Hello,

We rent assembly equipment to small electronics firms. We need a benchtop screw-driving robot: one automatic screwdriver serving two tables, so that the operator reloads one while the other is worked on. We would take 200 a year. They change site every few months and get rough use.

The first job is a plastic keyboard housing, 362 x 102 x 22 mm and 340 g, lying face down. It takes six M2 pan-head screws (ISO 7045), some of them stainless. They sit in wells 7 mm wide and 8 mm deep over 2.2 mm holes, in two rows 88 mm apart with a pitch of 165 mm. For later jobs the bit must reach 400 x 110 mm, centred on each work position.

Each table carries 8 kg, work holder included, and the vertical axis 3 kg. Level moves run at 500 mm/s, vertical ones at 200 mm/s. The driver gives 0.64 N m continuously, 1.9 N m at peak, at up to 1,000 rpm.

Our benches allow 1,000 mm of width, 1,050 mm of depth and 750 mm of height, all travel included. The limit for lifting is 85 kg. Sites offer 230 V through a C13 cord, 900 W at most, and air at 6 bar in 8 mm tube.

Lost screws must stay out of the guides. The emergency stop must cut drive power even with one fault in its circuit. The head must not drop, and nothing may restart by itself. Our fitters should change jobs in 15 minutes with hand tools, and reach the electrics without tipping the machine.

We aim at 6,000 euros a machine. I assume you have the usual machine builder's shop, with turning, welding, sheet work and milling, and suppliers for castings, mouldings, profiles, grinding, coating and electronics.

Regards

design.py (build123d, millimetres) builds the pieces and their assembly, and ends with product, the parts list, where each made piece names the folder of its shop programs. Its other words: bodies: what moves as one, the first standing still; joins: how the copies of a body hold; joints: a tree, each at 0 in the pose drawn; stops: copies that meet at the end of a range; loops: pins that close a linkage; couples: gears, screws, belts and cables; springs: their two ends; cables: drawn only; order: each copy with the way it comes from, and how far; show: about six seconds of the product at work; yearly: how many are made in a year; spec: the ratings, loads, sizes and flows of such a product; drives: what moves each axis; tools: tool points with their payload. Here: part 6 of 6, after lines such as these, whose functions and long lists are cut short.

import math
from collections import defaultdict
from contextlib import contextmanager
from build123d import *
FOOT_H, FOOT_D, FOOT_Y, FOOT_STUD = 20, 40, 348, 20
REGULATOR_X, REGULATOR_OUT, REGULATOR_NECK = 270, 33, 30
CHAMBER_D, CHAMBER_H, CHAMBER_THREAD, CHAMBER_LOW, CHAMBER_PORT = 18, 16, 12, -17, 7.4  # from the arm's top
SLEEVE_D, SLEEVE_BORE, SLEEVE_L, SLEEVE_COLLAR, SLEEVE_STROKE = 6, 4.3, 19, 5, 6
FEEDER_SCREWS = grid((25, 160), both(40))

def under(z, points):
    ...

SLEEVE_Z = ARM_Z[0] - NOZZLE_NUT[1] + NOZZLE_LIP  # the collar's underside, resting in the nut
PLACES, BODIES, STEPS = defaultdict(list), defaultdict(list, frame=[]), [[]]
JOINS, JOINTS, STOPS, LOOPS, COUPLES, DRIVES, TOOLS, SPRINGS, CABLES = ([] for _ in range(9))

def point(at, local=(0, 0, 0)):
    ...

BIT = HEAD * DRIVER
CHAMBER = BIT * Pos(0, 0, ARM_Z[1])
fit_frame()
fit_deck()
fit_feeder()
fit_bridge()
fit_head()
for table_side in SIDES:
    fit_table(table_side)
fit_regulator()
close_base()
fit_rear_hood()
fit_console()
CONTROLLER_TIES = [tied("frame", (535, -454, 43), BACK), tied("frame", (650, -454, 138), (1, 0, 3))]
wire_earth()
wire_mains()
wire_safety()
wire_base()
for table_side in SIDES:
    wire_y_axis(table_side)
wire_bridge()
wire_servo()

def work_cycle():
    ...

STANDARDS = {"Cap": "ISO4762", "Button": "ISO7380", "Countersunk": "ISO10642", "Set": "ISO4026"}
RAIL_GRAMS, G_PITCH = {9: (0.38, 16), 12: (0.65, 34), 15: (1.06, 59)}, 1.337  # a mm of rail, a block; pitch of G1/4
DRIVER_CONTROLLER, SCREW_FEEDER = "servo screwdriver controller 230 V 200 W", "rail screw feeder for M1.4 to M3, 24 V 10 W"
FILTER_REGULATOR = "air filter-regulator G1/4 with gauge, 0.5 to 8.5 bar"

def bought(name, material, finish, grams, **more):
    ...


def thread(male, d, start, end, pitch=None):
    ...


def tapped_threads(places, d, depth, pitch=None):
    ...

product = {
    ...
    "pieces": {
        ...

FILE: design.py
        "Regulator dial": bought(FILTER_REGULATOR, "aluminium", "#b9bcbf paint", 2.5),
        "Regulator bowl": bought(FILTER_REGULATOR, "PC", "clear", 16, threads=[thread(True, 34, -36, -44, 1.5)]),
        "Regulator ring": bought(FILTER_REGULATOR, "acetal (POM)", "#c8281e plastic", 5, threads=[thread(False, REGULATOR_NECK, 0, 7, 1.5)]),
        "Outlet elbow": bought("short push-in elbow G1/4 for 6 mm tube", "PBT", "black plastic", 16, threads=[thread(True, 13.2, 0, -8, G_PITCH)]),
        "Inlet fitting": bought("push-in pneumatic fitting G1/4, 8 mm tube, straight, 10 bar", "brass", "black plastic", 20, threads=[thread(True, 13.2, 0, -8, G_PITCH)]),
        "Air valve": bought("miniature solenoid valve 3/2, 24 V 2 W, 6 mm tube", "aluminium", "black plastic", 45),
        "Ejector": bought("vacuum ejector with filter and vacuum switch, 24 V, 6 mm tube", "PBT", "grey plastic", 35),
        "Feeder": bought(SCREW_FEEDER, "steel", "stainless steel", 2200, threads=tapped_threads(under(0, FEEDER_SCREWS), 4, 7)),
        "Feeder side": bought(SCREW_FEEDER, "steel", "black paint", 300),
        "Feeder lid": bought(SCREW_FEEDER, "PC", "#5a5456 plastic", 19),
        "Feeder escapement": bought(SCREW_FEEDER, "stainless steel 304", "stainless steel", 100),
        "Feeder eye": bought(SCREW_FEEDER, "ABS", "#23558c plastic", 1.5),
        "Keyboard": bought("keyboard housing, the workpiece", "ABS", "#2a2d2e plastic", 340, prop=True),
        "Foot": bought("rubber machine foot 40 x 20, stud M8 x 20", "rubber", "black rubber", 50, threads=[thread(True, 8, 0, FOOT_STUD)]),
        "Idler pin": bought("parallel pin 6 h8 x 26", "steel", "ground steel", 5.7),
        "Pulley pin": {"bought": "ISO2338 8x16"},
        "Dowel 6x20": {"bought": "ISO2338 6x20"},
        "Dowel 4x14": {"bought": "ISO2338 4x14"},
        "Dowel 2x8": {"bought": "ISO2338 2x8"},
        "Earth stud": {"bought": "STUD M4x12"},
        "Spring washer M4": bought("spring lock washer M4, DIN 127 B, 4.1 x 7.6 x 0.9", "spring steel", "zinc steel", 0.2),
        "Nut M3": {"bought": "ISO4032 M3"},
        "Nut M4": {"bought": "ISO4032 M4"},
        "Lock nut M8x1": {"bought": "ISO4035 M8x1"},
        "Clinch nut M3": {"bought": "CLINCH M3"},
        "Clinch nut M4": {"bought": "CLINCH M4"},
        "Standoff M3x8": {"bought": "STANDOFF M3x8"},
        **{name: {"bought": f"{STANDARDS[name.split()[0]]} {name.split()[-1]}", **({"finish": "zinc steel"} if "Countersunk" in name else {})} for name in PLACES if " screw M" in name},
    },
    "bodies": dict(BODIES),
    "joins": JOINS,
    "joints": JOINTS,
    "stops": STOPS,  # on X and Y two buffers meet their blocks at each end, on Z two meet the slide or the nut; one of each pair is listed
    "loops": LOOPS,
    "couples": COUPLES,
    "drives": DRIVES,
    "tools": TOOLS,
    "springs": SPRINGS,
    "cables": CABLES,
    "order": STEPS[0],
    "show": work_cycle(),
    "spec": {
        "grams": 77000,
        "volts": 230,
        "watts": 900,
        "flows": [{"of": "air", "bar": 0.8, "in": point(BIT, (1.6, 0, SLEEVE_Z - SLEEVE_L + 1)), "out": point(CHAMBER, (0, CHAMBER_D / 2 + 12, CHAMBER_PORT)), "bore": 1}],
    },
}
